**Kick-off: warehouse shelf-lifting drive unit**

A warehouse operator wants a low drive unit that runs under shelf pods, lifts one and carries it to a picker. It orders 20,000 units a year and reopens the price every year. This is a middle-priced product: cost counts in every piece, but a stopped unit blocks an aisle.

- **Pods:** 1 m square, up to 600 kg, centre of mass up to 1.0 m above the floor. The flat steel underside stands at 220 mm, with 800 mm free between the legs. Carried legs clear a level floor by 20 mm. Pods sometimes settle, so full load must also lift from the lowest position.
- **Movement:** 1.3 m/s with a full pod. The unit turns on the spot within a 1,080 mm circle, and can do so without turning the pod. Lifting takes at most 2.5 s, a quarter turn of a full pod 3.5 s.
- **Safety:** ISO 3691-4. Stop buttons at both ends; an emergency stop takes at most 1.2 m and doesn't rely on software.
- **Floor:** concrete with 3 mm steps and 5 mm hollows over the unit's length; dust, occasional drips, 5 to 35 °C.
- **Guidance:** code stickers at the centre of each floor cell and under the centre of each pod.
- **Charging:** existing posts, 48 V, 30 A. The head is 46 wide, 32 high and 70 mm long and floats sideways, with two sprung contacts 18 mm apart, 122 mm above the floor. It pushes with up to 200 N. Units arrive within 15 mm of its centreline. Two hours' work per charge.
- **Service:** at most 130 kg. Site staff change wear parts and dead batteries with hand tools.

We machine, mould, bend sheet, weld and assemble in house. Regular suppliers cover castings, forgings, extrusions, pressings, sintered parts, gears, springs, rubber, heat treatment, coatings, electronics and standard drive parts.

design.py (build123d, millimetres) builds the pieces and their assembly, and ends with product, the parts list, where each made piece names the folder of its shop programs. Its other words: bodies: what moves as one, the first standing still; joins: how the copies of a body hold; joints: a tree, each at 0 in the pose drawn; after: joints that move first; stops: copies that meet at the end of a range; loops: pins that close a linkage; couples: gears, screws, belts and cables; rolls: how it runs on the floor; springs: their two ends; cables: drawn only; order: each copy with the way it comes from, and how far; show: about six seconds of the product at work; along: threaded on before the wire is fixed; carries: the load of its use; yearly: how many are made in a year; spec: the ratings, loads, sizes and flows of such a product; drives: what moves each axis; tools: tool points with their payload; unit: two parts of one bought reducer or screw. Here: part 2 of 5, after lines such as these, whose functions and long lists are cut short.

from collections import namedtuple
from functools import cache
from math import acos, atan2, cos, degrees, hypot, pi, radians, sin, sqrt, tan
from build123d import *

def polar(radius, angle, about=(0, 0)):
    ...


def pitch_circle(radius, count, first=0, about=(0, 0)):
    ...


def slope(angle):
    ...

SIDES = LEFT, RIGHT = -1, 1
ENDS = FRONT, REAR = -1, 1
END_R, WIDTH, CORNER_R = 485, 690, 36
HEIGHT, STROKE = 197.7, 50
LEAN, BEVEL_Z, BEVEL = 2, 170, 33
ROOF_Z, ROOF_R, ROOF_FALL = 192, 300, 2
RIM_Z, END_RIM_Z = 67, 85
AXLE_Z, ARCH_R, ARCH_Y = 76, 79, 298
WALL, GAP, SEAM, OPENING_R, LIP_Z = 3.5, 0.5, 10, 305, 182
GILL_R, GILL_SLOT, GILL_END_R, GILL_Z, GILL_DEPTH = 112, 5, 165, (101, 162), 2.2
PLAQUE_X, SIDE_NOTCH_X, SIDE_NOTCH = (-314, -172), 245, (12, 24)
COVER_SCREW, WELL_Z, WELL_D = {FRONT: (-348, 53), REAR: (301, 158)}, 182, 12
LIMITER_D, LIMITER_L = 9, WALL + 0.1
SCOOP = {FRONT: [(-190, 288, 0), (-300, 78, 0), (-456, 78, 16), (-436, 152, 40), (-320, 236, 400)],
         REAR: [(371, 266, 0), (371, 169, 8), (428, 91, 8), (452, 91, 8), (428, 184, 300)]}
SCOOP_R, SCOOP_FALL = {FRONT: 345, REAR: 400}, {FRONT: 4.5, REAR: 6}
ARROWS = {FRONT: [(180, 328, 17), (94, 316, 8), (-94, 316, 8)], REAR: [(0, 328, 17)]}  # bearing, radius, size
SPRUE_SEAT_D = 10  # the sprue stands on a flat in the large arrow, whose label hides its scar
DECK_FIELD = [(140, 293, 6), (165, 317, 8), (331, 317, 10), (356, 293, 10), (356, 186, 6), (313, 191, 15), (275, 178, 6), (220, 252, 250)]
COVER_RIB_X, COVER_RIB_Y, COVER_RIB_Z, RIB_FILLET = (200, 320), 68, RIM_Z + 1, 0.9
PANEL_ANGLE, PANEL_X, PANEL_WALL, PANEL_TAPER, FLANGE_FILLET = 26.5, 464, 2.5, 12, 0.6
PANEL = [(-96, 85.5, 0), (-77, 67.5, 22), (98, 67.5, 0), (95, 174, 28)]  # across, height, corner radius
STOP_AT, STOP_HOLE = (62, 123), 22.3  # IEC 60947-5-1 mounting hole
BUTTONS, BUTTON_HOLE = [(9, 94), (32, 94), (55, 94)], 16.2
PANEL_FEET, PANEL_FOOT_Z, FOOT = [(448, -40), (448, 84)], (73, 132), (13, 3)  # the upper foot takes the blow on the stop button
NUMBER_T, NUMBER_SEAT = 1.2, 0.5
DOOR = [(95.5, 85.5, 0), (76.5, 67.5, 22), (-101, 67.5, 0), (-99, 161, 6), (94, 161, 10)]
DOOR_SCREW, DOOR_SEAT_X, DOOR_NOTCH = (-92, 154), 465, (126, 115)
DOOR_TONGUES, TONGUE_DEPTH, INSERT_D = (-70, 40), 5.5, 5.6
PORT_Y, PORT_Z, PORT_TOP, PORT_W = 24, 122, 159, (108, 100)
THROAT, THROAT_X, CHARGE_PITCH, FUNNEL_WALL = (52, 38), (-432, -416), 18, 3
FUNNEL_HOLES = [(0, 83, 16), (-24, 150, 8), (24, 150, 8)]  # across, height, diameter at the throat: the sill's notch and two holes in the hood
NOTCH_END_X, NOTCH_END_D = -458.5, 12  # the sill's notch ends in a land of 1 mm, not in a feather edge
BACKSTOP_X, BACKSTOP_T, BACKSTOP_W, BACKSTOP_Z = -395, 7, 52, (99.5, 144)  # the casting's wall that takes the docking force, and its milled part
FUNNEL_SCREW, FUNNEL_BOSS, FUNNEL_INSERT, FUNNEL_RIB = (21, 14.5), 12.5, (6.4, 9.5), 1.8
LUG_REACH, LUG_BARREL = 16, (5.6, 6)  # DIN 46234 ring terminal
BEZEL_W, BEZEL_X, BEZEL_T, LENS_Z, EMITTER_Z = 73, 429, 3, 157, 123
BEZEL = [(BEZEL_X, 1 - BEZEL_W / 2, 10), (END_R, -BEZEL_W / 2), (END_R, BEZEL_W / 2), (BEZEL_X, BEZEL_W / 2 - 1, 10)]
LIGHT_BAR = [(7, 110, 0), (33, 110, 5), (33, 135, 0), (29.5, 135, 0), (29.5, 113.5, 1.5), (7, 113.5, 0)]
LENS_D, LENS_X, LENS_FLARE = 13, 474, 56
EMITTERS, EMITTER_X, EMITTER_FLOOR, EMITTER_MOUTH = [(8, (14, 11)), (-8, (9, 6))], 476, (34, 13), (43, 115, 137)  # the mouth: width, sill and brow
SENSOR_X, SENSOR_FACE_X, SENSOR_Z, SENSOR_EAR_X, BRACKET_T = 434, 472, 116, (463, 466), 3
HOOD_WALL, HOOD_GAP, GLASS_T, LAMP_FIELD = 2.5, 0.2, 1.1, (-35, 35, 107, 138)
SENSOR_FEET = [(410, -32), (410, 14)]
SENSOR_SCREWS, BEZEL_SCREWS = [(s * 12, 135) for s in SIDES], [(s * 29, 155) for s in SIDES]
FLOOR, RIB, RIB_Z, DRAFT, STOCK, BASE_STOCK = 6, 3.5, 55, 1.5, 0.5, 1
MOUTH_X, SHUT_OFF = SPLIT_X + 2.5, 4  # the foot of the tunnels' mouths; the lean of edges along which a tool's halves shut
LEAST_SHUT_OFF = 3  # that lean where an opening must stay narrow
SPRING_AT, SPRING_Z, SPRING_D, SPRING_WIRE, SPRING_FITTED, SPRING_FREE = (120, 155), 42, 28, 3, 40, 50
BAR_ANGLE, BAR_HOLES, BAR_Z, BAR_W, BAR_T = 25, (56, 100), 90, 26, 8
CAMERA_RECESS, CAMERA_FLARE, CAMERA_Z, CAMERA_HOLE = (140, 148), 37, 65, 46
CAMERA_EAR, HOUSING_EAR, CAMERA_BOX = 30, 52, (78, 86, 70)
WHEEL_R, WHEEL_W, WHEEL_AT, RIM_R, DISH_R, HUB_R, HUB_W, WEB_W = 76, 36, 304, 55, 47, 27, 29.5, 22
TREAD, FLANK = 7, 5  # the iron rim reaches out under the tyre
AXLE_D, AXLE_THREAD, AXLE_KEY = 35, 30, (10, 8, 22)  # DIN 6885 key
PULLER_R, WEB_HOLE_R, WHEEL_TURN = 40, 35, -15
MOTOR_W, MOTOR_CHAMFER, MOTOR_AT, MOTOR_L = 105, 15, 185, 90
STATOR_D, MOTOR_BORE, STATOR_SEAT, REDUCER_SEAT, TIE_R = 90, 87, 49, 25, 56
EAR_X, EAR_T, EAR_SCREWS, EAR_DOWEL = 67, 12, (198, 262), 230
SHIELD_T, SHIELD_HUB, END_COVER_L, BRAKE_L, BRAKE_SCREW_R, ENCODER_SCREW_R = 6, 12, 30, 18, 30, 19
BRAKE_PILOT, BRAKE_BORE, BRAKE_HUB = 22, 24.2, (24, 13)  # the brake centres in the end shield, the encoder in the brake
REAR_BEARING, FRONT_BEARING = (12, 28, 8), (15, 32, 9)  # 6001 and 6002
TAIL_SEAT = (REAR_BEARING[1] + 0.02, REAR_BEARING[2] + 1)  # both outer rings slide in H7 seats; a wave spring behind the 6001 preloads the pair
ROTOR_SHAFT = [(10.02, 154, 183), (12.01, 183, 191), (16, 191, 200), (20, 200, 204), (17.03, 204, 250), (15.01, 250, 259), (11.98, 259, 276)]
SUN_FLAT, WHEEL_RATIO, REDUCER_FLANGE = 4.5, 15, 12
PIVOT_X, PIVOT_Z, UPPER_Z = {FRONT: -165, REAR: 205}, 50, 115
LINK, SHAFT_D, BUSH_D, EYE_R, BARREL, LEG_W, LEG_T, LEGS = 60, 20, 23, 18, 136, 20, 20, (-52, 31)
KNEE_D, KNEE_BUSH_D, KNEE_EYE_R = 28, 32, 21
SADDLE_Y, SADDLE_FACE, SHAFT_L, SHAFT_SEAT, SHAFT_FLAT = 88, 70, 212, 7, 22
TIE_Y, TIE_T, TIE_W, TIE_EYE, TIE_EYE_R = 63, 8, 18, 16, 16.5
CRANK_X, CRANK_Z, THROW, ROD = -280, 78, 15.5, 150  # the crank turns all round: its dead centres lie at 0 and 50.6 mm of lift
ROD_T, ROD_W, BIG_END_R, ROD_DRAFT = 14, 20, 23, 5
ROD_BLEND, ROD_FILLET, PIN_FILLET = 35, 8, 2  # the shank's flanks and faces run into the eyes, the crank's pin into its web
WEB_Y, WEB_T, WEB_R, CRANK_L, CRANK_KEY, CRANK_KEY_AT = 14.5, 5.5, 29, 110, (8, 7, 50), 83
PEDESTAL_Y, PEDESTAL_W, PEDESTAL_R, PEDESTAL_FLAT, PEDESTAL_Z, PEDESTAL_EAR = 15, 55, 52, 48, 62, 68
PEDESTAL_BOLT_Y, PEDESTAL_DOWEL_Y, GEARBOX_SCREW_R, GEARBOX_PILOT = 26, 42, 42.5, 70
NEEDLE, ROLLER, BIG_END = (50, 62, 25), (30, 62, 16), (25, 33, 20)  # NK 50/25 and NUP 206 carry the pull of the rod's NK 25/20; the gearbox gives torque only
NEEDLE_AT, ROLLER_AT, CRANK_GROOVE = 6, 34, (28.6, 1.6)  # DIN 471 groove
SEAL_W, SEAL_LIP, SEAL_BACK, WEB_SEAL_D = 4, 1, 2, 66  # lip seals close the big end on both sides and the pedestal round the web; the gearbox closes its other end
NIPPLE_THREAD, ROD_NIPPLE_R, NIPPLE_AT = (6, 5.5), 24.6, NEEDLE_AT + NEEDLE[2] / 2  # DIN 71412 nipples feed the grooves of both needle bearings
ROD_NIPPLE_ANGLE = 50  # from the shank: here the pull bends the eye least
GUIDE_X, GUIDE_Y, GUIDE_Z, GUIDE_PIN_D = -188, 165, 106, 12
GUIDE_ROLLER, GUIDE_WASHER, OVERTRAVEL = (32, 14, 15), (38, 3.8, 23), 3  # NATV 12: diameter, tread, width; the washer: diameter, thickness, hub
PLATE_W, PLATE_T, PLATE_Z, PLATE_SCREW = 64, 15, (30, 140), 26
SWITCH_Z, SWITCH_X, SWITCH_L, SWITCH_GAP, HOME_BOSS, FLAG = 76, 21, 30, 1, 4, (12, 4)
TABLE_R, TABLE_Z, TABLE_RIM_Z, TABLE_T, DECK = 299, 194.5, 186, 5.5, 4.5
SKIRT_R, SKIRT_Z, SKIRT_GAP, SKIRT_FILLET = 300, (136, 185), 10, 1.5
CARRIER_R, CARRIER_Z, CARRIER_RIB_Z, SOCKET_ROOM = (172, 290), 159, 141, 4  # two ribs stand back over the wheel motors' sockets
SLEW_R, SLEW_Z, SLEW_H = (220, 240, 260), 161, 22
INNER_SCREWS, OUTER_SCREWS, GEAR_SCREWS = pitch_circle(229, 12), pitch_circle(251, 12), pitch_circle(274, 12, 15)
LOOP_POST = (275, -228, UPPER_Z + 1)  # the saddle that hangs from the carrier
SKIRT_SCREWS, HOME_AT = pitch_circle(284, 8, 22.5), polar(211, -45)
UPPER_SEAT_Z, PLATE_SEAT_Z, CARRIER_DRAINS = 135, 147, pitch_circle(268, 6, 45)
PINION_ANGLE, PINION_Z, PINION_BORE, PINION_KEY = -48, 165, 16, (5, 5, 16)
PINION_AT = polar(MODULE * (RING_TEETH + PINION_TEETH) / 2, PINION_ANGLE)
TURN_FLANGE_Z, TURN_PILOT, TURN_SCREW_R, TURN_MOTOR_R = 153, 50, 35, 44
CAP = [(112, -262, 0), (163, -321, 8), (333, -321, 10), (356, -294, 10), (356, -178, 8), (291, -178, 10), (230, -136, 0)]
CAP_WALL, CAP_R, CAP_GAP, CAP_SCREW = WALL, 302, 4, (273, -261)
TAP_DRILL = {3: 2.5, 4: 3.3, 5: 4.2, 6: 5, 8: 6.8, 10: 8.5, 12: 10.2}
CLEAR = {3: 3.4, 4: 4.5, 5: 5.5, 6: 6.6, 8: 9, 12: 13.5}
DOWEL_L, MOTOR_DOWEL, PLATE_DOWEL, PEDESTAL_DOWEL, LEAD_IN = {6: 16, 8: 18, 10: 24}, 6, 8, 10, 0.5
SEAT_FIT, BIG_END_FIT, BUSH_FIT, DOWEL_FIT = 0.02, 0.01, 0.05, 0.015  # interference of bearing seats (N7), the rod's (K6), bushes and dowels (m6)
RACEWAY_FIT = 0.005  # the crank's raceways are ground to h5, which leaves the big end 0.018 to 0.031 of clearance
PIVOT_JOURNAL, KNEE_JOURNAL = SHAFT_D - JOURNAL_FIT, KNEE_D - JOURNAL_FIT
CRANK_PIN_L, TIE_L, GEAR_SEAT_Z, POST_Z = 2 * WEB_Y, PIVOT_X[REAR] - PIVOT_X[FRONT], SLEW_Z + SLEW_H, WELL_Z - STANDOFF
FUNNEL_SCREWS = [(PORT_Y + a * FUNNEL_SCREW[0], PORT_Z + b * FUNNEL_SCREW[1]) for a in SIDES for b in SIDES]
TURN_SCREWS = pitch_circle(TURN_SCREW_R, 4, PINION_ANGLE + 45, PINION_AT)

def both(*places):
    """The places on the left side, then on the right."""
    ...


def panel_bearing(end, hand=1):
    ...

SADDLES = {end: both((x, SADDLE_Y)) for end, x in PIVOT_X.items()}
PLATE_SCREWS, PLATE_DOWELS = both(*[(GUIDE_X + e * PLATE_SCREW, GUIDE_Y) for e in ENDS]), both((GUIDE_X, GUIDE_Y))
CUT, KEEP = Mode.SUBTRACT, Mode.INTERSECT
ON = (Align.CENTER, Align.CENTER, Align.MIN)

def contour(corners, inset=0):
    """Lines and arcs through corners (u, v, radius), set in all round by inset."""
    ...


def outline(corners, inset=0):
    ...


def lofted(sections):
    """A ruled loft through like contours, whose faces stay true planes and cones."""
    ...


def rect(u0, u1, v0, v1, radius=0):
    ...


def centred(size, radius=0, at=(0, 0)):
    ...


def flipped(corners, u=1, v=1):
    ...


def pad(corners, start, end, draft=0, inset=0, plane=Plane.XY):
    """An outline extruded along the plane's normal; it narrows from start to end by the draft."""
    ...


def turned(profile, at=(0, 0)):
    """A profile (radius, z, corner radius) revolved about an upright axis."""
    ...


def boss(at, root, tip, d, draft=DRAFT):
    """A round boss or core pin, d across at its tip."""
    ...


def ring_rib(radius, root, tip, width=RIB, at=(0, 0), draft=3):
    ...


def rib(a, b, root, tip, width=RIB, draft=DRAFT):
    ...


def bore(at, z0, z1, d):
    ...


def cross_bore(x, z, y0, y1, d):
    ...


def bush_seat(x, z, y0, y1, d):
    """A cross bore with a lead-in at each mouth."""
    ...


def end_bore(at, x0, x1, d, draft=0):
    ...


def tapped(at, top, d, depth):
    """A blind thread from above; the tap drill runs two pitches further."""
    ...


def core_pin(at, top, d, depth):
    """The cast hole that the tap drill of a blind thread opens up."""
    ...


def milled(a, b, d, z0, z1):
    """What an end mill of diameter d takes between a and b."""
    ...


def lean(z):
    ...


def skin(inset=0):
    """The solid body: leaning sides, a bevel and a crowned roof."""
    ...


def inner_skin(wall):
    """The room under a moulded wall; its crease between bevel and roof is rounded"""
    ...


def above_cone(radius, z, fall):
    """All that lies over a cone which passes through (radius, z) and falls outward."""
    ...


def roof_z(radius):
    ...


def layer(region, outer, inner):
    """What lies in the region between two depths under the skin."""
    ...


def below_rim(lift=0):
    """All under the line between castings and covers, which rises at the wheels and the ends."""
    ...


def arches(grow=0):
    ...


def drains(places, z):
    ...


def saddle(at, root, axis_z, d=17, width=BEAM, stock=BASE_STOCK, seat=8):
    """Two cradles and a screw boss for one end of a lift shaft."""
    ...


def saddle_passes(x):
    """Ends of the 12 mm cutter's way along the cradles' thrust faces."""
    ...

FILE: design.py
def make_spring_bar():
    with BuildPart() as bar:
        with BuildSketch():
            SlotCenterPoint((-BAR_HOLES[1] / 2, 0), (0, 0), BAR_W)
            Circle(4, mode=CUT)  # M8 for the preload screw
            with Locations(*[(-run, 0) for run in BAR_HOLES]):
                Circle(CLEAR[8] / 2, mode=CUT)
        extrude(amount=BAR_T)
    return bar.part


def make_spring():
    return sleeve(SPRING_D - 2 * SPRING_WIRE, SPRING_D, SPRING_FITTED)


SPRING_SEAT = [(0, 4), (SPRING_D / 2 - 0.5, 4), (SPRING_D / 2, 3.5), (SPRING_D / 2, 0), (9, 0), (9, -5), (8, -6), (0, -6)]


def make_spring_seat():
    return turned(SPRING_SEAT)


def cable_way():
    return pad([(-28, -1), (-12, -1), (-14, 30, 5), (-26, 30, 5)], -CAMERA_BOX[0], -CAMERA_BOX[0] / 2 + 6, plane=Plane.YZ)


def camera_casting():
    """A finned box over the floor camera; the pod camera hangs under its roof."""
    length, width, height = CAMERA_BOX
    with BuildPart() as housing:
        add(pad(centred(CAMERA_BOX, 12), 0, height, DRAFT))
        add(pad(centred((2 * HOUSING_EAR + 16, 20), 7), 0, 4, 3))
        add([rib((-length / 2 + 9, s * y), (length / 2 - 9, s * y), height - 1, height + 8, 2, 3) for s in SIDES for y in (28, 36)]
            + [rib((e * 26, y), (e * (length / 2 - 3), y), height - 1, height + 8, 2, 3) for e in ENDS for y in range(-20, 21, 8)])
        add(pad(centred(CAMERA_BOX, 12), 0, height - 3, DRAFT, 3), mode=CUT)
        add([boss(at, height - 2, height - 12, 9, 3) for at in both((0, CAMERA_EAR))])
        add(boss((0, 0), height + 1, height - 4, CAMERA_HOLE, 4), mode=CUT)
        add(cable_way(), mode=CUT)
        add([boss((e * HOUSING_EAR, 0), 5, -1, CLEAR[5], 3) for e in ENDS], mode=CUT)
    return housing.part


def make_camera_housing():
    with BuildPart() as housing:
        add(camera_casting())
        add([tapped(at, 12 - CAMERA_BOX[2], 4, 8.2).rotate(Axis.X, 180) for at in both((0, CAMERA_EAR))], mode=CUT)
    return housing.part


# ---------------------------------------------------------------- Covers and panels

def scoops(end, grow=0):
    """The two ramps sunk into a cover's roof."""
    floor = above_cone(SCOOP_R[end], roof_z(SCOOP_R[end]) - 0.3 - grow, SCOOP_FALL[end])
    with BuildPart() as ramps:
        add([pad(flipped(SCOOP[end], v=s), ROOF_Z + 2, 172, 12, -grow) for s in SIDES])
        add(floor, mode=KEEP)
        add(boss((0, 0), 160, 200, 2 * (SCOOP_R[end] - grow), 3).rotate(Axis.Z, 90), mode=CUT)
    return ramps.solids()


def cover_body(end, inset=0):
    """One cover's outside, or with an inset the room under it."""
    with BuildPart() as body:
        add(inner_skin(inset) if inset else skin(0))
        add([*scoops(end, inset), *[boss(at, 200, WELL_Z + WALL - inset, WELL_D + 1.6 * inset, 2) for at in both(COVER_SCREW[end])]], mode=CUT)
    return body.part


def end_pad(corners, start, bearing=0, inset=0, draft=0):
    """An outline on the arched end, extruded outward along a radius."""
    return pad(corners, start, END_R + 5, -draft, inset, Plane.YZ).rotate(Axis.Z, bearing)


def panel_opening(end, grow=0):
    return end_pad([PANEL[0], (PANEL[0][0] - 1, 50), (PANEL[2][0] + 0.5, 50), PANEL[3]], 440, panel_bearing(end), -GAP - grow)


def door_opening(grow=0):
    return end_pad([(DOOR[0][0] + 1, 50), (DOOR[2][0] - 0.4, 50), *DOOR[3:]], DOOR_SEAT_X - grow, panel_bearing(FRONT, -1), -GAP - grow)


def port_opening(grow=0):
    half = [(PORT_W[0] / 2, END_RIM_Z - 5), (PORT_W[1] / 2, PORT_TOP, 12), (7, PORT_TOP), (6, PORT_TOP + 7, 3)]
    return pad([(PORT_Y + c[0], *c[1:]) for c in half + flipped(half, -1)[::-1]], -450, -END_R - 5, 0, -grow, Plane.YZ)


def side_notch(grow=0):
    half = [(SIDE_NOTCH[0] / 2 + 0.5, RIM_Z - 5), (SIDE_NOTCH[0] / 2, RIM_Z + SIDE_NOTCH[1], 5)]
    return pad([(SIDE_NOTCH_X + c[0], *c[1:]) for c in half + flipped(half, -1)[::-1]], 10 - WIDTH / 2, -5 - WIDTH / 2, 0, -grow, Plane.XZ)


def bezel_opening():
    return pad(BEZEL, ROOF_Z, 60, -0.6, -GAP)


def number_recess(bearing=0):
    with BuildPart() as recess:
        add(end_pad(flipped(PANEL, -1), 450, bearing, 1.5))
        add(skin(NUMBER_SEAT), mode=CUT)
    return recess.part


def gills(end):
    """Beside each wheel a ramp sinks toward a curved cooling slot."""
    face, (low, high) = WIDTH / 2 - lean(AXLE_Z), (z - AXLE_Z for z in GILL_Z)
    with BuildPart() as gill:
        add(turned([(GILL_R, 3), (GILL_R + 0.3, -8), (GILL_R + GILL_SLOT - 0.2, -8), (GILL_R + GILL_SLOT, -GILL_DEPTH), (GILL_END_R, -0.2), (GILL_END_R + 1, 3)]))
        add(pad(rect(0, 200, low, high), 4, -9, 2), mode=KEEP)
    left = Pos(0, -face, AXLE_Z) * Rot(90 - LEAN, 0, 0) * gill.part
    left = left if end == REAR else left.mirror(Plane.YZ)
    return [left, left.mirror(Plane.XZ)]


def cover_ribs(end):
    """They stiffen the walls and the roof"""
    ribs = []
    for s in SIDES:
        ribs += [rib((end * x, s * (WIDTH / 2 - 13)), (end * x, s * WIDTH / 2), 195, COVER_RIB_Z, 1.2, 0.5) for x in COVER_RIB_X]
        ribs.append(rib((end * (OPENING_R - 12), s * COVER_RIB_Y), (end * END_R, s * COVER_RIB_Y), 195, 174, 1.8, 0.5))
    return ribs


def rib_tips(end):
    """They find the inside of the casting's rim"""
    return [rib((end * x, s * (WIDTH / 2 - 12.8)), (end * x, s * (WIDTH / 2 - 6.6)), COVER_RIB_Z + 1, COVER_RIB_Z - 8, 1, 0.5) for s in SIDES for x in COVER_RIB_X]


def cover_lip(end):
    """The roof's underside with the lip that hangs round the opening for table and cap"""
    with BuildPart() as lip:
        add(boss((0, 0), 195, LIP_Z - WALL, 2 * OPENING_R + 5, 1).rotate(Axis.Z, 90))
        if end == REAR:
            add(pad(CAP, LIP_Z - WALL, 195, -1, -CAP_GAP - 2.5))
        add(above_cone(ROOF_R, ROOF_Z - WALL, ROOF_FALL))
        fillet(lip.edges(Select.NEW).filter_by(lambda e: hypot(e.center().X, e.center().Y) > OPENING_R), WALL / 2)
        split(bisect_by=Plane.XY.offset(LIP_Z))
    return lip.part


def cover_room(end):
    """The room under a cover; the lip and the ribs are rounded into the wall at their roots."""
    with BuildPart() as room:
        add(cover_body(end, WALL))
        add(cover_lip(end), mode=CUT)
        split(bisect_by=Plane((end * SEAM / 4, 0, 0), z_dir=(end, 0, 0)))
        add(cover_ribs(end), mode=CUT)
        fillet(room.edges(Select.NEW), RIB_FILLET)
        add(rib_tips(end), mode=CUT)
        if end == FRONT:
            add(pad(rect(DOOR_SEAT_X - 3, DOOR_SEAT_X, DOOR_SCREW[0] - 5.5, DOOR_SCREW[0] + 6), DOOR_SCREW[1] - 7, 195, -0.6).rotate(Axis.Z, panel_bearing(FRONT, -1)), mode=CUT)
    return room.part


def cover_shell(end):
    """What both covers share."""
    with BuildPart() as shell:
        add(cover_body(end))
        add(cover_room(end), mode=CUT)
        with Locations((end * (SEAM / 2 + END_R), 0, 0)):
            Box(2 * END_R, 2 * END_R, 2 * END_R, mode=KEEP)
        add(below_rim(GAP), mode=CUT)
        add([*gills(end), panel_opening(end), *[bore(at, WELL_Z - 1, WELL_Z + 5, LIMITER_D) for at in both(COVER_SCREW[end])]], mode=CUT)
        add([pad([(*polar(size, bearing + 180 + 120 * k, polar(radius, bearing)), 2) for k in range(3)], 185, 195).cut(skin(0.4)) for bearing, radius, size in ARROWS[end]], mode=CUT)
        with Locations(sprue_seat(end)):
            Cylinder(SPRUE_SEAT_D / 2, 1, align=ON, mode=CUT)
    return shell.part


def sprue_seat(end):
    _, radius, _ = ARROWS[end][0]
    return end * radius, 0, round(roof_z(radius) - 0.7, 1)


def table_opening():
    return turned([(0, 165), (OPENING_R + 0.4, 165), (OPENING_R, ROOF_Z - 2.5), (OPENING_R + 5, ROOF_Z + 2.5), (0, ROOF_Z + 2.5)]).rotate(Axis.Z, 90)


def front_moulding():
    with BuildPart() as cover:
        add(cover_shell(FRONT))
        add([table_opening(), *arches(), port_opening(), door_opening()], mode=CUT)
        add(pad(rect(*PLAQUE_X, *GILL_Z, 2), -WIDTH, WIDTH, plane=Plane.XZ).cut(skin(0.5)), mode=CUT)
        add(end_bore(DOOR_NOTCH, -END_R, -450, 15, 1), mode=CUT)
    return cover.part


def make_front_cover():
    with BuildPart() as cover:
        add(front_moulding())
        add(end_bore(DOOR_SCREW, 455, END_R, INSERT_D).rotate(Axis.Z, panel_bearing(FRONT, -1)), mode=CUT)
    return cover.part


def make_rear_cover():
    with BuildPart() as cover:
        add(cover_shell(REAR))
        lip_z = AXLE_Z + ARCH_R - 4
        add(layer(pad(rect(SEAM / 2, SEAM / 2 + 2.5, -END_R, END_R), lip_z, 200), 1, 7.5))
        add([layer(pad(rect(1 - SEAM / 2, SEAM / 2 + 1, s * (OPENING_R + 5), s * END_R), lip_z, 200), 5, 7.5) for s in SIDES])  # the lip behind the seam
        add([table_opening(), *arches(), side_notch(), bezel_opening(), number_recess(panel_bearing(REAR, -1))], mode=CUT)
        add(pad(CAP, 200, LIP_Z - 4, -1, -CAP_GAP + 0.3), mode=CUT)
        add(pad(DECK_FIELD, 184, 195).cut(skin(0.4)), mode=CUT)
    return cover.part


def foot(x0, x1, y, z, screw_x):
    """A tab with a slot that is open toward x1, for an M5 screw."""
    with BuildPart() as tab:
        add(pad(rect(y - FOOT[0] / 2, y + FOOT[0] / 2, z, z + FOOT[1]), x0, x1, plane=Plane.YZ))
        add(milled((screw_x, y), (2 * x1 - screw_x, y), CLEAR[5], z - 1, z + FOOT[1] + 1), mode=CUT)
    return tab.part


def panel_tray(inset=0):
    return pad(PANEL, END_R, PANEL_X - PANEL_WALL + inset, PANEL_TAPER, inset - 0.3, Plane.YZ)


def panel_recess():
    with BuildPart() as recess:
        add(panel_tray(PANEL_WALL))
        fillet(recess.edges().filter_by_position(Axis.X, 0, END_R - 1), PANEL_WALL / 2)
    return recess.part


def make_button_panel():
    with BuildPart() as panel:
        add(panel_tray())
        add(layer(end_pad(PANEL, 450), -1, PANEL_WALL))
        add(skin(), mode=KEEP)
        add(end_pad(PANEL, 450), mode=KEEP)
        fillet(panel.edges().filter_by(GeomType.LINE, reverse=True).filter_by(Edge.is_interior), FLANGE_FILLET)
        add(panel_recess(), mode=CUT)
        add([foot(PANEL_X - 1, x - 8, y, z, x) for (x, y), z in zip(PANEL_FEET, PANEL_FOOT_Z)])
        fillet(panel.edges(Select.NEW).filter_by(Axis.Y).sort_by(Axis.Z)[1:], PANEL_WALL / 2)
        add([end_bore(STOP_AT, 455, 470, STOP_HOLE), *[end_bore(at, 455, 470, BUTTON_HOLE) for at in BUTTONS]], mode=CUT)
    return panel.part


def make_number_panel():
    return layer(end_pad(flipped(PANEL, -1), 450, inset=2), NUMBER_SEAT - NUMBER_T, NUMBER_SEAT)


def tongue_pad(y, low=RIM_Z - 4):
    return end_pad(rect(y - 9, y + 9, low, RIM_Z + 2), 450, draft=3)


def make_service_door():
    with BuildPart() as door:
        add(layer(end_pad(DOOR, 450, inset=-0.4, draft=-1), 0, WALL))
        for y in DOOR_TONGUES:  # tongues that hook behind the casting's rim
            add(layer(tongue_pad(y), WALL, TONGUE_DEPTH + 2.5).cut(end_pad(rect(y - 20, y + 20, 50, RIM_Z + 0.1), 450).cut(skin(TONGUE_DEPTH))))
        add(end_bore(DOOR_SCREW, DOOR_SEAT_X + 4.5, DOOR_SEAT_X, 10, 2))
        add([number_recess(), end_bore(DOOR_SCREW, 455, END_R, 4.5)], mode=CUT)
        add(end_bore(DOOR_SCREW, END_R, DOOR_SEAT_X + 3.5, 8.4, 1), mode=CUT)
    return door.part


def funnel_room(grow=0):
    mouth = rect(PORT_Y - PORT_W[1] / 2 - 3, PORT_Y + PORT_W[1] / 2 + 3, END_RIM_Z + 1, PORT_TOP + 5, 12)
    sections = [(-END_R + 5, mouth, 0), (THROAT_X[0], centred(THROAT, 3, (PORT_Y, PORT_Z)), 0), (THROAT_X[1] + grow, centred(THROAT, 3, (PORT_Y, PORT_Z)), 0.5)]
    return lofted([[Plane.YZ.offset(x).location * edge for edge in contour(corners, inset - grow)] for x, corners, inset in sections])


def funnel_holes(grow=0):
    notch_end = milled((-END_R, PORT_Y), (NOTCH_END_X - NOTCH_END_D / 2, PORT_Y), NOTCH_END_D + 2 * grow, END_RIM_Z, PORT_Z)
    return [notch_end, *[end_bore((PORT_Y + y, z), -END_R, THROAT_X[0] + 1, d + 2 * grow, LEAST_SHUT_OFF) for y, z, d in FUNNEL_HOLES]]


CHARGE_PINS = [(PORT_Y + s * CHARGE_PITCH / 2, PORT_Z) for s in SIDES]
FUNNEL_CROSS_RIB = LUG_REACH - LUG_BARREL[1] / 2
FUNNEL_POST, FUNNEL_POST_D = (PORT_Y, PORT_Z - FUNNEL_CROSS_RIB), 4  # the melt enters by it

BACKSTOP_HOLES = [*FUNNEL_SCREWS, FUNNEL_POST]  # the fifth clears the vestige of the funnel's gate
CHARGE_PIN = [(0, 14), (2.5, 14), (4, 12.5), (4, 2), (6, 2), (6, 0), (3, 0), (3, -15.8), (2.8, -16), (0, -16)]


def terminal_box():
    """Four bosses and a frame of ribs part the two terminals and lead the docking force straight to the backstop"""
    (u, v), root, cross = FUNNEL_SCREW, THROAT_X[1] + 1, FUNNEL_CROSS_RIB
    lines = [((0, -v - 5), (0, v + 5)), *[((s * u, -v), (s * u, v)) for s in SIDES], *[((-u, s * cross), (u, s * cross)) for s in SIDES]]
    seat_x = BACKSTOP_X - FUNNEL_INSERT[1]
    with BuildPart() as frame:
        add([Plane.YZ.location * Pos(PORT_Y, PORT_Z) * rib(a, b, root, BACKSTOP_X, FUNNEL_RIB, 0.6) for a, b in lines])
        add([*[end_bore(at, root, BACKSTOP_X, FUNNEL_BOSS, 0.6) for at in FUNNEL_SCREWS], end_bore(FUNNEL_POST, root, BACKSTOP_X, FUNNEL_POST_D, 0.6)])
        add([end_bore(at, BACKSTOP_X, seat_x, FUNNEL_INSERT[0] - 0.2, 0.6) for at in FUNNEL_SCREWS], mode=CUT)
        add([end_bore(at, seat_x, THROAT_X[1] + FUNNEL_WALL, FUNNEL_INSERT[0] - 0.4, 1) for at in FUNNEL_SCREWS], mode=CUT)
        add([pad(centred((LUG_BARREL[0] + 0.2, 4), at=(y, z + cross)), LUG_X - 1, BACKSTOP_X, -0.6, plane=Plane.YZ) for y, z in CHARGE_PINS], mode=CUT)  # they key the lugs
    return frame.part


def make_charge_funnel():
    with BuildPart() as funnel:
        add([funnel_room(FUNNEL_WALL), terminal_box()])
        add(skin(WALL + GAP), mode=KEEP)
        add(funnel_room(), mode=CUT)
        fillet(funnel.edges().filter_by_position(Axis.X, THROAT_X[1] - 0.1, THROAT_X[1] + 0.1), FUNNEL_WALL / 2)
        floors = funnel.faces().filter_by(Plane.YZ).sort_by_distance((THROAT_X[1] + FUNNEL_WALL, PORT_Y, PORT_Z))[:2]  # of the terminals' two pockets
        fillet(funnel.edges().filter_by(lambda e: any(v in floors.vertices() for v in e.vertices())), FUNNEL_WALL / 4)
        add([*funnel_holes(), *[end_bore(at, THROAT_X[1] - 1, THROAT_X[1] + 4, 6.2) for at in CHARGE_PINS]], mode=CUT)
    return funnel.part


def make_charge_pin():
    return turned(CHARGE_PIN)


def light_windows(inset=0, draft=0):
    return [pad(flipped(LIGHT_BAR, s), 474, END_R, draft, inset, Plane.YZ) for s in SIDES]


def sensor_recesses():
    """The cone round the lens and the flared pocket of the emitters."""
    width, sill, brow = EMITTER_MOUTH
    sections = [(EMITTER_X, centred(EMITTER_FLOOR, 1, (0, EMITTER_Z))), (END_R - 3, rect(-width / 2, width / 2, sill, brow, 2))]
    return [end_bore((0, LENS_Z), END_R - 4, LENS_X, LENS_D + 1, LENS_FLARE), lofted([[Plane.YZ.offset(x).location * edge for edge in contour(corners)] for x, corners in sections])]


def make_sensor_bezel():
    """Black hoods reach back to the sensor's face and keep emitters, lens and lamps apart."""
    hood_x, floor = SENSOR_FACE_X + HOOD_GAP, centred(EMITTER_FLOOR, at=(0, EMITTER_Z))
    width, sill, brow = EMITTER_MOUTH
    sections = [(hood_x, floor, -2), (END_R - 5.5, rect(-width / 2 - 1.5, width / 2 + 1.5, sill - 1.2, brow + 0.5), 0)]
    with BuildPart() as bezel:
        add([end_bore((0, LENS_Z), LENS_X + 4, hood_x, LENS_D + 2 * HOOD_WALL, LENS_FLARE),
             lofted([[Plane.YZ.offset(x).location * edge for edge in contour(corners, inset)] for x, corners, inset in sections])])
        add(skin(1), mode=KEEP)
        add((pad(BEZEL, END_RIM_Z + GAP, 200) & skin(0)) - inner_skin(BEZEL_T))
        add([end_bore(at, 478, SENSOR_EAR_X[1], 7, 1) for at in BEZEL_SCREWS])
        fillet(bezel.edges(Select.NEW), RIB_FILLET)
        add([end_bore(at, SENSOR_EAR_X[0], 476.8, 2.6, 0.5) for at in BEZEL_SCREWS], mode=CUT)
        add([*sensor_recesses(), *light_windows(-0.15)], mode=CUT)
        add([end_bore((0, LENS_Z), SENSOR_FACE_X, END_R, LENS_D + 0.4), pad(floor, SENSOR_FACE_X, LENS_X, 0, -0.2, Plane.YZ),
             *[pad(centred(size, 2, (y, EMITTER_Z)), SENSOR_FACE_X, EMITTER_X + 1, plane=Plane.YZ) for y, size in EMITTERS]], mode=CUT)
    return bezel.part


def make_light_guide():
    """The two light bars, on a back plate that goes round the emitters' hood."""
    width, sill, _ = EMITTER_MOUTH
    with BuildPart() as guide:
        add(layer(end_pad(rect(*LAMP_FIELD, 3), 450), BEZEL_T, BEZEL_T + 2))
        add(end_pad(rect(-width / 2 - 3, width / 2 + 3, sill - 1.5, LENS_Z, 1), 450), mode=CUT)
        add([layer(window, 0, BEZEL_T + 1) for window in light_windows(draft=0.7)])
    return guide.part


BRACKET_FOOT_X, BRACKET_TOP, BRACKET_W = 400, 166, 78


def make_sensor_bracket():
    inner_x, inner_z = SENSOR_X - BRACKET_T, SENSOR_Z + BRACKET_T
    side = [(BRACKET_FOOT_X, SENSOR_Z), (SENSOR_X, SENSOR_Z, 2 * BRACKET_T), (SENSOR_X, BRACKET_TOP), (inner_x, BRACKET_TOP), (inner_x, inner_z, BRACKET_T), (BRACKET_FOOT_X, inner_z)]
    with BuildPart() as bracket:
        add(pad(side, -BRACKET_W / 2, BRACKET_W / 2, plane=Plane.XZ))
        add([bore(at, SENSOR_Z - 1, inner_z + 1, CLEAR[5]) for at in SENSOR_FEET], mode=CUT)
        add([end_bore(at, inner_x - 1, SENSOR_X + 1, CLEAR[4]) for at in SENSOR_SCREWS], mode=CUT)
    return bracket.part


# ---------------------------------------------------------------- Wheel drive; z is the axle, y is up

MOTOR_SECTION = [(u * a, v * b) for u, v in ((1, 1), (-1, 1), (-1, -1), (1, -1))
                 for a, b in ((MOTOR_W / 2, MOTOR_W / 2 - MOTOR_CHAMFER), (MOTOR_W / 2 - MOTOR_CHAMFER, MOTOR_W / 2))[::u * v]]
EAR = [(MOTOR_W / 2, 0), (EAR_X + 10, 0), (EAR_X + 10, EAR_T), (MOTOR_W / 2 + 4, EAR_T), (MOTOR_W / 2, EAR_T + 4)]
HOUSING_SECTION = EAR + MOTOR_SECTION[:4] + flipped(EAR, -1)[::-1] + MOTOR_SECTION[4:]
TIE_SCREWS, BRAKE_SCREWS, ENCODER_SCREWS = pitch_circle(TIE_R, 4, 45), pitch_circle(BRAKE_SCREW_R, 3, 30), pitch_circle(ENCODER_SCREW_R, 2)
LEAD_HOLE, GROMMET_AT = (0, 14), (0, 36)  # in the housing's top (x, z) and the end cover's floor (x, y)
SOCKET_D, SOCKET_PITCH, SOCKET_AT, GROMMET_D = 16, 0.75, 138, 20  # the encoder's M16 socket (IEC 61076-2-106) stands out through the end cover's grommet
PLUG_GRIP, PLUG_BEND, PLUG_ARM = 8, 9, 26  # the angled plug on it
PULLER_HOLES, WEB_HOLES = pitch_circle(PULLER_R, 2), pitch_circle(WEB_HOLE_R, 2, 90)


def make_motor_housing():
    with BuildPart() as housing:
        with BuildSketch():
            Polygon(*HOUSING_SECTION, align=None)
            Circle(MOTOR_BORE / 2, mode=CUT)
        extrude(amount=MOTOR_L)
        add([bore((0, 0), 0, STATOR_SEAT, STATOR_D), bore((0, 0), MOTOR_L - REDUCER_SEAT - 1, MOTOR_L, STATOR_D)], mode=CUT)
        rims = housing.edges().filter_by(GeomType.CIRCLE).sort_by(Axis.Z)
        chamfer([rims[0], rims[-1]], 0.5)
        add([tapped(at, MOTOR_L, 6, 15) for at in TIE_SCREWS] + [tapped(at, 0, 5, 13).rotate(Axis.X, 180) for at in TIE_SCREWS], mode=CUT)
        add([cross_bore(e * EAR_X, y - MOTOR_AT, -1, EAR_T + 1, CLEAR[8]) for e in ENDS for y in EAR_SCREWS], mode=CUT)
        add([cross_bore(e * EAR_X, EAR_DOWEL - MOTOR_AT, -1, EAR_T + 1, MOTOR_DOWEL + 0.05) for e in ENDS] + [cross_bore(*LEAD_HOLE, 40, 60, 10)], mode=CUT)
    return housing.part


def shield_casting():
    with BuildPart() as shield:
        add(pad(MOTOR_SECTION, 0, SHIELD_T, DRAFT))
        add(boss((0, 0), SHIELD_T, SHIELD_HUB, REAR_BEARING[1] + 9, 3))
        add(turned([(40, SHIELD_T), (STATOR_D / 2 + 0.6, SHIELD_T), (STATOR_D / 2 + 0.4, SHIELD_T + 3), (40.3, SHIELD_T + 3)]))
        add([boss((0, 0), SHIELD_HUB + 1, SHIELD_HUB - TAIL_SEAT[1] + STOCK, REAR_BEARING[1] - 1.6, 3), boss((0, 0), SHIELD_T, -1, BRAKE_PILOT - 1.6, 4)], mode=CUT)
    return shield.part


def make_end_shield():
    with BuildPart() as shield:
        add(shield_casting())
        add([bore((0, 0), SHIELD_HUB - TAIL_SEAT[1], SHIELD_HUB, TAIL_SEAT[0]), turned(rect(STATOR_D / 2 - 0.03, 50, SHIELD_T, SHIELD_HUB))], mode=CUT)
        Hole(BRAKE_PILOT / 2)
        with Locations(*TIE_SCREWS):
            Hole(CLEAR[5] / 2)
        with Locations(*BRAKE_SCREWS):
            Hole(2)  # M4
    return shield.part


def end_cover_body(inset=0):
    """A cup whose corners are drawn in round the tie screws."""
    with BuildPart() as body:
        add(pad(MOTOR_SECTION, END_COVER_L + inset, inset, DRAFT, inset))
        add([boss(polar(TIE_R + 3, a), -1, END_COVER_L - 4 + 4 * inset, 17 + 2 * inset, 2) for a in range(45, 360, 90)], mode=CUT)
    return body.part


def make_end_cover():
    with BuildPart() as cover:
        add(end_cover_body())
        add(end_cover_body(2.5), mode=CUT)
        add([boss(at, END_COVER_L - 5, END_COVER_L + 1, CLEAR[5], 3) for at in TIE_SCREWS] + [boss(GROMMET_AT, -1, 4, GROMMET_D, 3)], mode=CUT)
    return cover.part


def shaft_flat(z0, z1):
    return pad(rect(-10, 10, SUN_FLAT, 10), z0, z1)


def make_rotor_shaft():
    with BuildPart() as shaft:
        add(turned([(0, ROTOR_SHAFT[0][1]), *[(d / 2, z) for d, *ends in ROTOR_SHAFT for z in ends], (0, ROTOR_SHAFT[-1][2])]))
        ends = shaft.edges().filter_by(GeomType.CIRCLE).sort_by(Axis.Z)
        chamfer([ends[0], ends[-1]], 0.5)
        add([shaft_flat(ROTOR_SHAFT[-1][1] + 1, ROTOR_SHAFT[-1][2]), shaft_flat(ROTOR_SHAFT[0][1], ROTOR_SHAFT[0][2] - 5)], mode=CUT)
    return shaft.part


TYRE_SEAT = [(WHEEL_R - TREAD, 0), (WHEEL_R - TREAD - (WHEEL_W - FLANK) * slope(1.2), WHEEL_W - FLANK, 3), (RIM_R + 0.2, WHEEL_W - FLANK), (RIM_R, WHEEL_W - 1)]


def wheel_casting():
    stock, lip = 2, TYRE_SEAT[-1][1]
    with BuildPart() as wheel:
        add(turned([(0, -stock), (WHEEL_R - TREAD + stock * slope(1.2), -stock), *TYRE_SEAT[1:],
                    (DISH_R, lip, 1.5), (DISH_R - 1.5, WEB_W, 3), (HUB_R + 1, WEB_W, 3), (HUB_R, HUB_W + stock), (0, HUB_W + stock)]))
        add([boss(at, WEB_W - 1, HUB_W - 1, 16, 5) for at in pitch_circle(PULLER_R + 1, 2)])
    return wheel.part


def make_wheel():
    with BuildPart() as wheel:
        add(wheel_casting())
        split(bisect_by=Plane.XY)
        add(bore((0, 0), HUB_W, WHEEL_W, 2 * HUB_R + 4), mode=CUT)
        Hole(AXLE_D / 2)
        add(pad(rect(0, AXLE_D / 2 + 3.3, -AXLE_KEY[0] / 2, AXLE_KEY[0] / 2), 0, WHEEL_W), mode=CUT)  # DIN 6885 keyway
        add([tapped(at, HUB_W - 1, 8, 12) for at in PULLER_HOLES] + [bore(at, WEB_W - 10, HUB_W, 5) for at in WEB_HOLES], mode=CUT)
    return wheel.part


def make_tyre():
    return turned([(WHEEL_R, 0, 3), (WHEEL_R, WHEEL_W, 5), (RIM_R + 3, WHEEL_W), *TYRE_SEAT[::-1]])


# ---------------------------------------------------------------- Lift

def arm_forging():
    """A barrel along y and two legs along x; the dies part at z = 0. Turned over, the same piece interleaves at the knee."""
    with BuildPart() as widths:
        for way in SIDES:
            add([pad(rect(-EYE_R - 5, LINK + KNEE_EYE_R + 5, y - LEG_W / 2, y + LEG_W / 2), 0, way * (KNEE_EYE_R + 1), 7, -1 - KNEE_EYE_R * slope(7)) for y in LEGS])
            add(pad(rect(-EYE_R - 5, EYE_R, -BARREL / 2, BARREL / 2), 0, way * (EYE_R + 1), 7, -1 - EYE_R * slope(7)))
    with BuildPart() as arm:
        with BuildSketch(Plane.XZ):
            Rectangle(LINK, LEG_T, align=(Align.MIN, Align.CENTER))
            Circle(EYE_R)
            with Locations((LINK, 0)):
                Circle(KNEE_EYE_R)
            fillet(vertices().filter_by(lambda v: abs(abs(v.Y) - LEG_T / 2) < 0.01), 6)
        extrude(amount=BARREL, both=True)
        add(widths.part, mode=KEEP)
    return arm.part


LEG_ROOT = EYE_R + 4
ARM_SEATS = [(0, -BARREL / 2, BARREL / 2, BUSH_D), (LINK, LEGS[0] - LEG_W / 2, LEGS[1] + LEG_W / 2, KNEE_BUSH_D)]


def make_lift_arm():
    with BuildPart() as arm:
        add(arm_forging())
        with Locations(*[(LEG_ROOT, y + s * (LEG_W / 2 + 3)) for y in LEGS for s in SIDES]):
            Box(LINK, 6, LINK, align=(Align.MIN, Align.CENTER, Align.CENTER), mode=CUT)
        Box(4 * LINK, BARREL, LINK, mode=KEEP)
        add([bush_seat(x, 0, *seat) for x, *seat in ARM_SEATS], mode=CUT)
    return arm.part


def pivot_shaft(hole):
    with BuildPart() as shaft:
        Cylinder(PIVOT_JOURNAL / 2, SHAFT_L)
        chamfer(shaft.edges().filter_by(GeomType.CIRCLE), 1)
        add([cross_bore(0, s * SADDLE_Y, -SHAFT_D, SHAFT_D, hole) for s in SIDES], mode=CUT)
        with Locations(*[(0, SHAFT_SEAT, s * SADDLE_Y) for s in SIDES]):
            Box(SHAFT_D, SHAFT_D, SHAFT_FLAT, align=(Align.CENTER, Align.MIN, Align.CENTER), mode=CUT)
    return shaft.part


def make_lower_shaft():
    return pivot_shaft(CLEAR[8])


def make_upper_shaft():
    return pivot_shaft(8)  # M8


KNEE_GROOVE, KNEE_END, KNEE_CONE = TIE_Y + TIE_T + 0.2, TIE_Y + TIE_T + 5, (1.2, 2)


def make_knee_shaft():
    r = TIE_EYE / 2 - 0.02
    half = [(KNEE_JOURNAL / 2, TIE_Y - KNEE_CONE[1]), (KNEE_JOURNAL / 2 - KNEE_CONE[0], TIE_Y), (r, TIE_Y), (r, KNEE_GROOVE), (6, KNEE_GROOVE), (6, KNEE_GROOVE + 1.35), (r, KNEE_GROOVE + 1.35),
            (r, KNEE_END - 1), (r - 1, KNEE_END), (0, KNEE_END)]  # DIN 6799 grooves
    return turned(half + flipped(half, v=-1)[::-1])


def make_tie_link():
    with BuildPart() as link:
        with BuildSketch():
            Rectangle(TIE_L, TIE_W, align=(Align.MIN, Align.CENTER))
            with Locations((0, 0), (TIE_L, 0)):
                Circle(TIE_EYE_R)
            fillet(vertices().filter_by(lambda v: abs(abs(v.Y) - TIE_W / 2) < 0.01), 10)
            with Locations((0, 0), (TIE_L, 0)):
                Circle(TIE_EYE / 2, mode=CUT)
        extrude(amount=TIE_T)
    return link.part


ROD_EYES = [(0, BIG_END_R, BIG_END[1] - BIG_END_FIT, BIG_END[2] + 2 * SEAL_W), (ROD, KNEE_EYE_R, KNEE_BUSH_D, 2 * LEG_W)]  # place, radius, bore, width
ROD_NIPPLE = Rot(0, 0, 90 - ROD_NIPPLE_ANGLE) * Pos(0, -ROD_NIPPLE_R)


def rod_forging():
    """The dies part at z = 0."""
    taper = slope(ROD_DRAFT)
    eyes = [(Location((x, 0), facing), radius, width / 2 + 1) for (x, radius, _, width), facing in zip(ROD_EYES, (0, 180))]
    with BuildPart() as rod:
        add(pad(rect(0, ROD, -ROD_W, ROD_W), 0, ROD_T / 2))
        for place, radius, top in eyes:
            foot = radius + (top - ROD_T / 2) * taper
            add(place * turned([(0, 0), (2 * radius, 0), (2 * radius, ROD_T / 2), (foot, ROD_T / 2, ROD_FILLET), (radius, top), (0, top)]))
        with BuildSketch():
            Rectangle(ROD, ROD_W + ROD_T * taper, align=(Align.MIN, Align.CENTER))
            for place, radius, top in eyes:
                with Locations(place):
                    Circle(radius + top * taper)
            fillet(vertices().filter_by(lambda v: abs(v.Y) > ROD_W / 2), ROD_BLEND)
        extrude(amount=max(top for *_, top in eyes), taper=ROD_DRAFT, mode=KEEP)
        mirror(about=Plane.XY)
    return rod.part


def make_lift_rod():
    with BuildPart() as rod:
        add(rod_forging())
        for x, radius, seat, width in ROD_EYES:
            add([bore((x, 0), s * width / 2, s * width, 3 * radius) for s in SIDES], mode=CUT)
            add(bush_seat(x, 0, -width / 2, width / 2, seat).rotate(Axis.X, 90), mode=CUT)
        add(ROD_NIPPLE * cross_bore(0, 0, 0, ROD_NIPPLE_R, NIPPLE_THREAD[0]), mode=CUT)
    return rod.part


JOURNAL_END, CRANK_SEAT = PEDESTAL_Y - WEB_Y + NEEDLE_AT + NEEDLE[2] - 0.5, PEDESTAL_Y - WEB_Y + ROLLER_AT
CRANK_CLIP_AT, KEY_FLOOR, CRANK_PIN_R = CRANK_SEAT + ROLLER[2], ROLLER[0] / 2 - 4, (BIG_END[0] - RACEWAY_FIT) / 2
CRANK_STATIONS = [0, WEB_T, JOURNAL_END, CRANK_SEAT, CRANK_CLIP_AT, CRANK_L]
CRANK_STEPS = list(zip((2 * WEB_R, NEEDLE[0] - RACEWAY_FIT, ROLLER[0] + 8, ROLLER[0] + 0.015, ROLLER[0] - 0.02), CRANK_STATIONS, CRANK_STATIONS[1:]))
CRANK_KEYS = [Rot(0, 0, a) * Pos(KEY_FLOOR, 0, CRANK_KEY_AT) for a in (0, 180)]


def key(size, height=None):
    """A DIN 6885 A key that lies along z and stands on x = 0."""
    with BuildPart() as feather:
        with BuildSketch(Plane.YZ):
            SlotOverall(size[2], size[0], rotation=90)
        extrude(amount=height or size[1])
    return feather.part


def make_crank():
    """z = 0 is the web's face; the pin stands on +x."""
    with BuildPart() as crank:
        add(turned([(0, 0), *[(d / 2, z) for d, *ends in CRANK_STEPS for z in ends], (0, CRANK_L)]))
        add(turned([(0, WEB_T), (CRANK_PIN_R + 2 * PIN_FILLET, 0), (CRANK_PIN_R, 0, PIN_FILLET), (CRANK_PIN_R, -CRANK_PIN_L), (0, -CRANK_PIN_L)], (THROW, 0)))
        add(bore((0, 0), -CRANK_PIN_L, CRANK_L, 2 * WEB_R), mode=KEEP)
        ends = crank.edges().filter_by(GeomType.CIRCLE).sort_by(Axis.Z)
        chamfer([ends[0], ends[-1], ends.group_by(SortBy.RADIUS)[-1].sort_by(Axis.Z)[-1]], LEAD_IN)
        add([tapped((THROW, 0), CRANK_PIN_L, 6, 13).rotate(Axis.X, 180), *[place * key(CRANK_KEY) for place in CRANK_KEYS]], mode=CUT)
        add(sleeve(CRANK_GROOVE[0], ROLLER[1], CRANK_GROOVE[1], CRANK_CLIP_AT), mode=CUT)
    return crank.part


GEARBOX_SCREWS = pitch_circle(GEARBOX_SCREW_R, 4, 45)
PEDESTAL_FOOT = (CRANK_Z - POST_Z, CRANK_Z - PEDESTAL_Z)  # top and underside of the ears; y points down
PEDESTAL_STATIONS = [0, SEAL_W, NEEDLE_AT, PEDESTAL_W - 4.2, PEDESTAL_W]
PEDESTAL_BORES = list(zip((WEB_SEAL_D, 2 * WEB_R + 1, NEEDLE[1] - SEAT_FIT, GEARBOX_PILOT), PEDESTAL_STATIONS, PEDESTAL_STATIONS[1:]))


def pedestal_casting(stock=2):
    with BuildPart() as pedestal:
        add(boss((0, 0), -stock, PEDESTAL_W + stock, 2 * PEDESTAL_R - 2))
        add(pad(rect(-PEDESTAL_EAR - 13, PEDESTAL_EAR + 13, PEDESTAL_FOOT[0] - 1.5, PEDESTAL_FOOT[1] + 1.5, 1), PEDESTAL_W + stock, -stock, -DRAFT))
        add(pad(centred((200, 2 * PEDESTAL_FLAT + 3)), PEDESTAL_W + stock, -stock, -DRAFT), mode=KEEP)
    return pedestal.part


def make_pedestal():
    with BuildPart() as pedestal:
        add(pedestal_casting())
        Box(200, 2 * PEDESTAL_FLAT, PEDESTAL_W, align=ON, mode=KEEP)
        add([pad(flipped(rect(PEDESTAL_R + 2, 100, y, y + way * 5), e), 0, PEDESTAL_W) for e in ENDS for y, way in zip(PEDESTAL_FOOT, SIDES)], mode=CUT)
        add(stepped(*PEDESTAL_BORES), mode=CUT)
        with Locations(Rot(180, 0, 0)), Locations(*GEARBOX_SCREWS):
            CounterBoreHole(CLEAR[8] / 2, 7, 9)
        holes = (PEDESTAL_BOLT_Y, CLEAR[12]), (PEDESTAL_DOWEL_Y, PEDESTAL_DOWEL + 0.05)
        add([cross_bore(e * PEDESTAL_EAR, y - PEDESTAL_Y, -30, 30, d) for e in ENDS for y, d in holes], mode=CUT)
        add(tapped((-PEDESTAL_EAR, COVER_SCREW[FRONT][1] - PEDESTAL_Y), -PEDESTAL_FOOT[0], 6, 13).rotate(Axis.X, 90), mode=CUT)
        add([cross_bore(0, NIPPLE_AT, -PEDESTAL_FLAT, 0, TAP_DRILL[6]), cross_bore(0, NIPPLE_AT, -PEDESTAL_FLAT, 8 - PEDESTAL_FLAT, NIPPLE_THREAD[0])], mode=CUT)  # the grease way
    return pedestal.part


SLOT_W, SLOT_Z, FLAG_Z = GUIDE_ROLLER[0] + 0.25, GUIDE_Z - STROKE / 2, SWITCH_Z
SLOT_RUN = STROKE + 2 * OVERTRAVEL  # the slot is no stop: the crank's dead centre and the chassis hinge together use 1.5 mm of its overtravel
PLATE_HALF = [(PLATE_W / 2, PLATE_Z[0], 6), (PLATE_W / 2, PLATE_Z[1] - 36, 10), (37, PLATE_Z[1] - 24, 4), (37, PLATE_Z[1])]
PLATE_DOWEL_DEPTH = DOWEL_L[PLATE_DOWEL] / 2 + 1


def make_guide_plate():
    with BuildPart() as plate:
        with BuildSketch():
            add(outline(PLATE_HALF + flipped(PLATE_HALF, -1)[::-1]))
            with Locations((0, SLOT_Z)):
                SlotCenterToCenter(SLOT_RUN, SLOT_W, 90, mode=CUT)
        extrude(amount=PLATE_T)
        add([tapped((e * PLATE_SCREW, -PLATE_T / 2), PLATE_Z[1], 8, 15).rotate(Axis.X, -90) for e in ENDS], mode=CUT)
        add(cross_bore(0, PLATE_T / 2, PLATE_Z[1] - PLATE_DOWEL_DEPTH, PLATE_Z[1], PLATE_DOWEL), mode=CUT)
        add(pad(rect(0, 2 * SWITCH_X, FLAG_Z - FLAG[0] / 2, FLAG_Z + FLAG[0] / 2), PLATE_T - FLAG[1], PLATE_T), mode=CUT)  # the flag that the lowered switch sees
    return plate.part


WASHER_HUB, WASHER_BORE = 0.5, GUIDE_PIN_D + 0.1


def make_guide_washer():
    """It spaces the roller in the lug and keeps the plate on the roller's tread."""
    with BuildPart() as washer:
        Cylinder(GUIDE_WASHER[0] / 2, GUIDE_WASHER[1], align=ON)
        Cylinder(GUIDE_WASHER[2] / 2, GUIDE_WASHER[1] + WASHER_HUB, align=ON)
        Hole(WASHER_BORE / 2)
    return washer.part


# ---------------------------------------------------------------- Carrier and turntable

CAP_POST_Z, CLOCK_Z = WELL_Z + 1, UPPER_Z + SHAFT_SEAT + 0.1
THRUST_RIB, THRUST_X, THRUST_Y = 5.5, (GUIDE_X - PLATE_SCREW, -183, GUIDE_X + PLATE_SCREW), (SADDLE_Y, INNER_SCREWS[1][1], 140, GUIDE_Y)
THRUST_RIBS = [[(x, y0), (x, y1)] for x, y0, y1 in zip(THRUST_X, (0, 0, 104), (189, 219, 235))] + [[(151, SADDLE_Y), (273, SADDLE_Y)]]  # at the saddles and the guide plates
THRUST_RIBS += [[(x0, y), (x1, y)] for y, x0, x1 in zip(THRUST_Y, (-273, -214, -249, -233), (-172, -132, -107, -66))]
RIB_CROSSINGS = both(*[(THRUST_X[i], THRUST_Y[k]) for i, rows in enumerate(((0, 1, 2), (0, 1, 2), (1, 2))) for k in rows], (THRUST_X[1], 104))
CARRIER_SEATS = [(at, z) for places, z in ((SADDLES[FRONT] + SADDLES[REAR], UPPER_SEAT_Z), (PLATE_SCREWS, PLATE_SEAT_Z)) for at in places]


def cradle_passes():
    """Ends of the ball mill's ways through the cradles; between them the boss keeps the flat that clocks the shaft."""
    return [[(x, y + s * run) for run in (SHAFT_FLAT / 2 + 2, 30)] for end in ENDS for x, y in SADDLES[end] for s in SIDES]


def ball_milled(a, b):
    with BuildPart() as feature:
        with BuildSketch(Plane.XY.offset(UPPER_Z)):
            SlotCenterPoint((a[0], (a[1] + b[1]) / 2), b, SHAFT_D)
            split(bisect_by=Plane.YZ.offset(a[0]))
        revolve(axis=Axis((*a, UPPER_Z), (0, 1, 0)))
    return feature.part


def carrier_cores():
    """Cored from above: the wells and holes of the shaft and guide plate screws, the ribs' crossings, the threads and the drains."""
    wells = [turned([(0, z - 14), (3.8, z - 14), (4.2, z), (7.25, z), (8.2, SLEW_Z + 5), (0, SLEW_Z + 5)], at) for at, z in CARRIER_SEATS]
    return wells + [boss(at, SLEW_Z + 2, CARRIER_RIB_Z + 7, 3, 3) for at in RIB_CROSSINGS] + [core_pin(at, SLEW_Z, 6, 14) for at in INNER_SCREWS] + drains(CARRIER_DRAINS, CARRIER_Z - DECK)

@cache
def carrier_casting():
    """A ribbed ring with an outrigger for the turn motor"""
    under = CARRIER_Z - DECK
    root = under + 3
    with BuildPart() as outrigger:
        add(pad(CAP, CARRIER_Z, under, 3, CAP_WALL + 0.9))
        add(boss((0, 0), under - 1, CARRIER_Z + 1, 2 * CAP_R + 4, 3), mode=CUT)
    with BuildPart() as carrier:
        add(turned([(CARRIER_R[0], CARRIER_Z), (SLEW_R[0] - 4, CARRIER_Z), (SLEW_R[0] - 3.5, SLEW_Z + 3), (SLEW_R[0] + 0.3, SLEW_Z + 3), (SLEW_R[0] + 0.5, SLEW_Z + STOCK),
                    (SLEW_R[1] - 2.2, SLEW_Z + STOCK), (SLEW_R[1] - 2, CARRIER_Z), (CARRIER_R[1], CARRIER_Z), (CARRIER_R[1] - 0.35, CARRIER_RIB_Z),
                    (CARRIER_R[1] - 4, CARRIER_RIB_Z), (CARRIER_R[1] - 4.8, under), (SLEW_R[1] - 4, under), (SLEW_R[1] - 7, under + 2.5), (SLEW_R[0] + 4, under + 2.5),
                    (SLEW_R[0] + 1, under), (CARRIER_R[0] + 5, under), (CARRIER_R[0] + 4.2, CARRIER_RIB_Z), (CARRIER_R[0] + 0.9, CARRIER_RIB_Z)]))
        add([ring_rib(hypot(*INNER_SCREWS[0]), root, CARRIER_RIB_Z, 3, draft=2) & pad(rect(INNER_SCREWS[4][0], END_R, -END_R, END_R), 0, CARRIER_Z), outrigger.part])
        add([rib(polar(CARRIER_R[0] + 3, a), polar(CARRIER_R[1] - 3, a), root, CARRIER_RIB_Z + SOCKET_ROOM * (a % 180 == 90), draft=3)
             for a in range(0, 360, 30) if a % 180 not in (30, 150)])
        add([rib(*flipped(ends, v=s), root, CARRIER_RIB_Z, THRUST_RIB, 2.5) for s in SIDES for ends in THRUST_RIBS])
        add([rib(polar(CARRIER_R[0] + 3, degrees(atan2(y, x))), (x, y), root, CARRIER_RIB_Z, 12) for x, y in SADDLES[FRONT]])
        add(boss(PINION_AT, CARRIER_Z, CARRIER_RIB_Z, 101, 2))
        add(boss(PINION_AT, CARRIER_RIB_Z - 1, TURN_FLANGE_Z - STOCK, 92, 3), mode=CUT)
        add([s for end in ENDS for at in SADDLES[end] for s in saddle(at, CARRIER_Z, UPPER_Z, 20, 5, STOCK, CLOCK_Z - UPPER_Z - STOCK)])
        add([boss(at, root, CARRIER_RIB_Z, 12, 1.5) for at in INNER_SCREWS] + [boss(at, root, CARRIER_RIB_Z + 3, 9, 3) for at in SKIRT_SCREWS]
            + [boss(at, root, PLATE_Z[1] - STOCK, 22, 3) for at in PLATE_SCREWS] + [boss(HOME_AT, root, under - HOME_BOSS, 15, 3), boss(CAP_SCREW, root, CAP_POST_Z + STOCK, 11)])
        add([boss(at, root, PLATE_Z[1] - STOCK, 14) for at in PLATE_DOWELS] + [boss(LOOP_POST[:2], root, LOOP_POST[2], 9)])
        add([boss(at, PLATE_Z[1] - 1, CARRIER_Z + 1, PLATE_DOWEL - 1.6, 1) for at in PLATE_DOWELS] + [boss(LOOP_POST[:2], CARRIER_Z + 1, LOOP_POST[2] + 14, 3.5, 2)], mode=CUT)
        add([core_pin(CAP_SCREW, CAP_POST_Z, 6, 12), boss(CAP_SCREW, under - 1, CAP_POST_Z - 18, 5, 3)], mode=CUT)
        add([*carrier_cores(), boss(PINION_AT, CARRIER_RIB_Z, CARRIER_Z + 1, TURN_PILOT - 1.8, 3)], mode=CUT)
        add([cross_bore(x, UPPER_Z, y0, y1, SHAFT_D - 2 * STOCK) for (x, y0), (_, y1) in cradle_passes()], mode=CUT)
    return carrier.part


def make_carrier():
    with BuildPart() as carrier:
        add(carrier_casting())
        add([turned(rect(SLEW_R[0] - 0.05, SLEW_R[1], SLEW_Z, SLEW_Z + 5)), bore(PINION_AT, TURN_FLANGE_Z - 2, TURN_FLANGE_Z, 90), bore(CAP_SCREW, CAP_POST_Z, CAP_POST_Z + 1, 14),
             *[bore(at, PLATE_Z[1] - 1, PLATE_Z[1], 24) for at in PLATE_SCREWS + PLATE_DOWELS], *[bore(at, CLOCK_Z - 1, CLOCK_Z, SHAFT_FLAT) for end in ENDS for at in SADDLES[end]],
             *[milled(a, b, 12, UPPER_Z - 1, UPPER_Z + EYE_R + 1) for x in PIVOT_X.values() for a, b in saddle_passes(x)]], mode=CUT)
        add([tapped(at, SLEW_Z, 6, 14) for at in INNER_SCREWS] + [tapped(at, CARRIER_Z, 4, 9) for at in SKIRT_SCREWS] + [tapped(CAP_SCREW, CAP_POST_Z, 6, 12)], mode=CUT)
        through = [(PINION_AT, TURN_PILOT), (HOME_AT, 8), *[(at, CLEAR[5]) for at in TURN_SCREWS], *[(at, CLEAR[8]) for at in SADDLES[FRONT] + SADDLES[REAR] + PLATE_SCREWS]]
        add([bore(at, UPPER_Z, CARRIER_Z + 1, d) for at, d in through + [(at, PLATE_DOWEL + 0.05) for at in PLATE_DOWELS]], mode=CUT)
        add(tapped((LOOP_POST[0], -LOOP_POST[1]), -LOOP_POST[2], 4, 9).rotate(Axis.X, 180), mode=CUT)
        add([ball_milled(a, b) for a, b in cradle_passes()], mode=CUT)
    return carrier.part


def skirt_sector():
    return pad([polar(200, PINION_ANGLE), *[polar(340, PINION_ANGLE + s * (SKIRT_GAP + 4)) for s in SIDES]], SKIRT_Z[1] + 1, SKIRT_Z[0] - 1, SHUT_OFF)
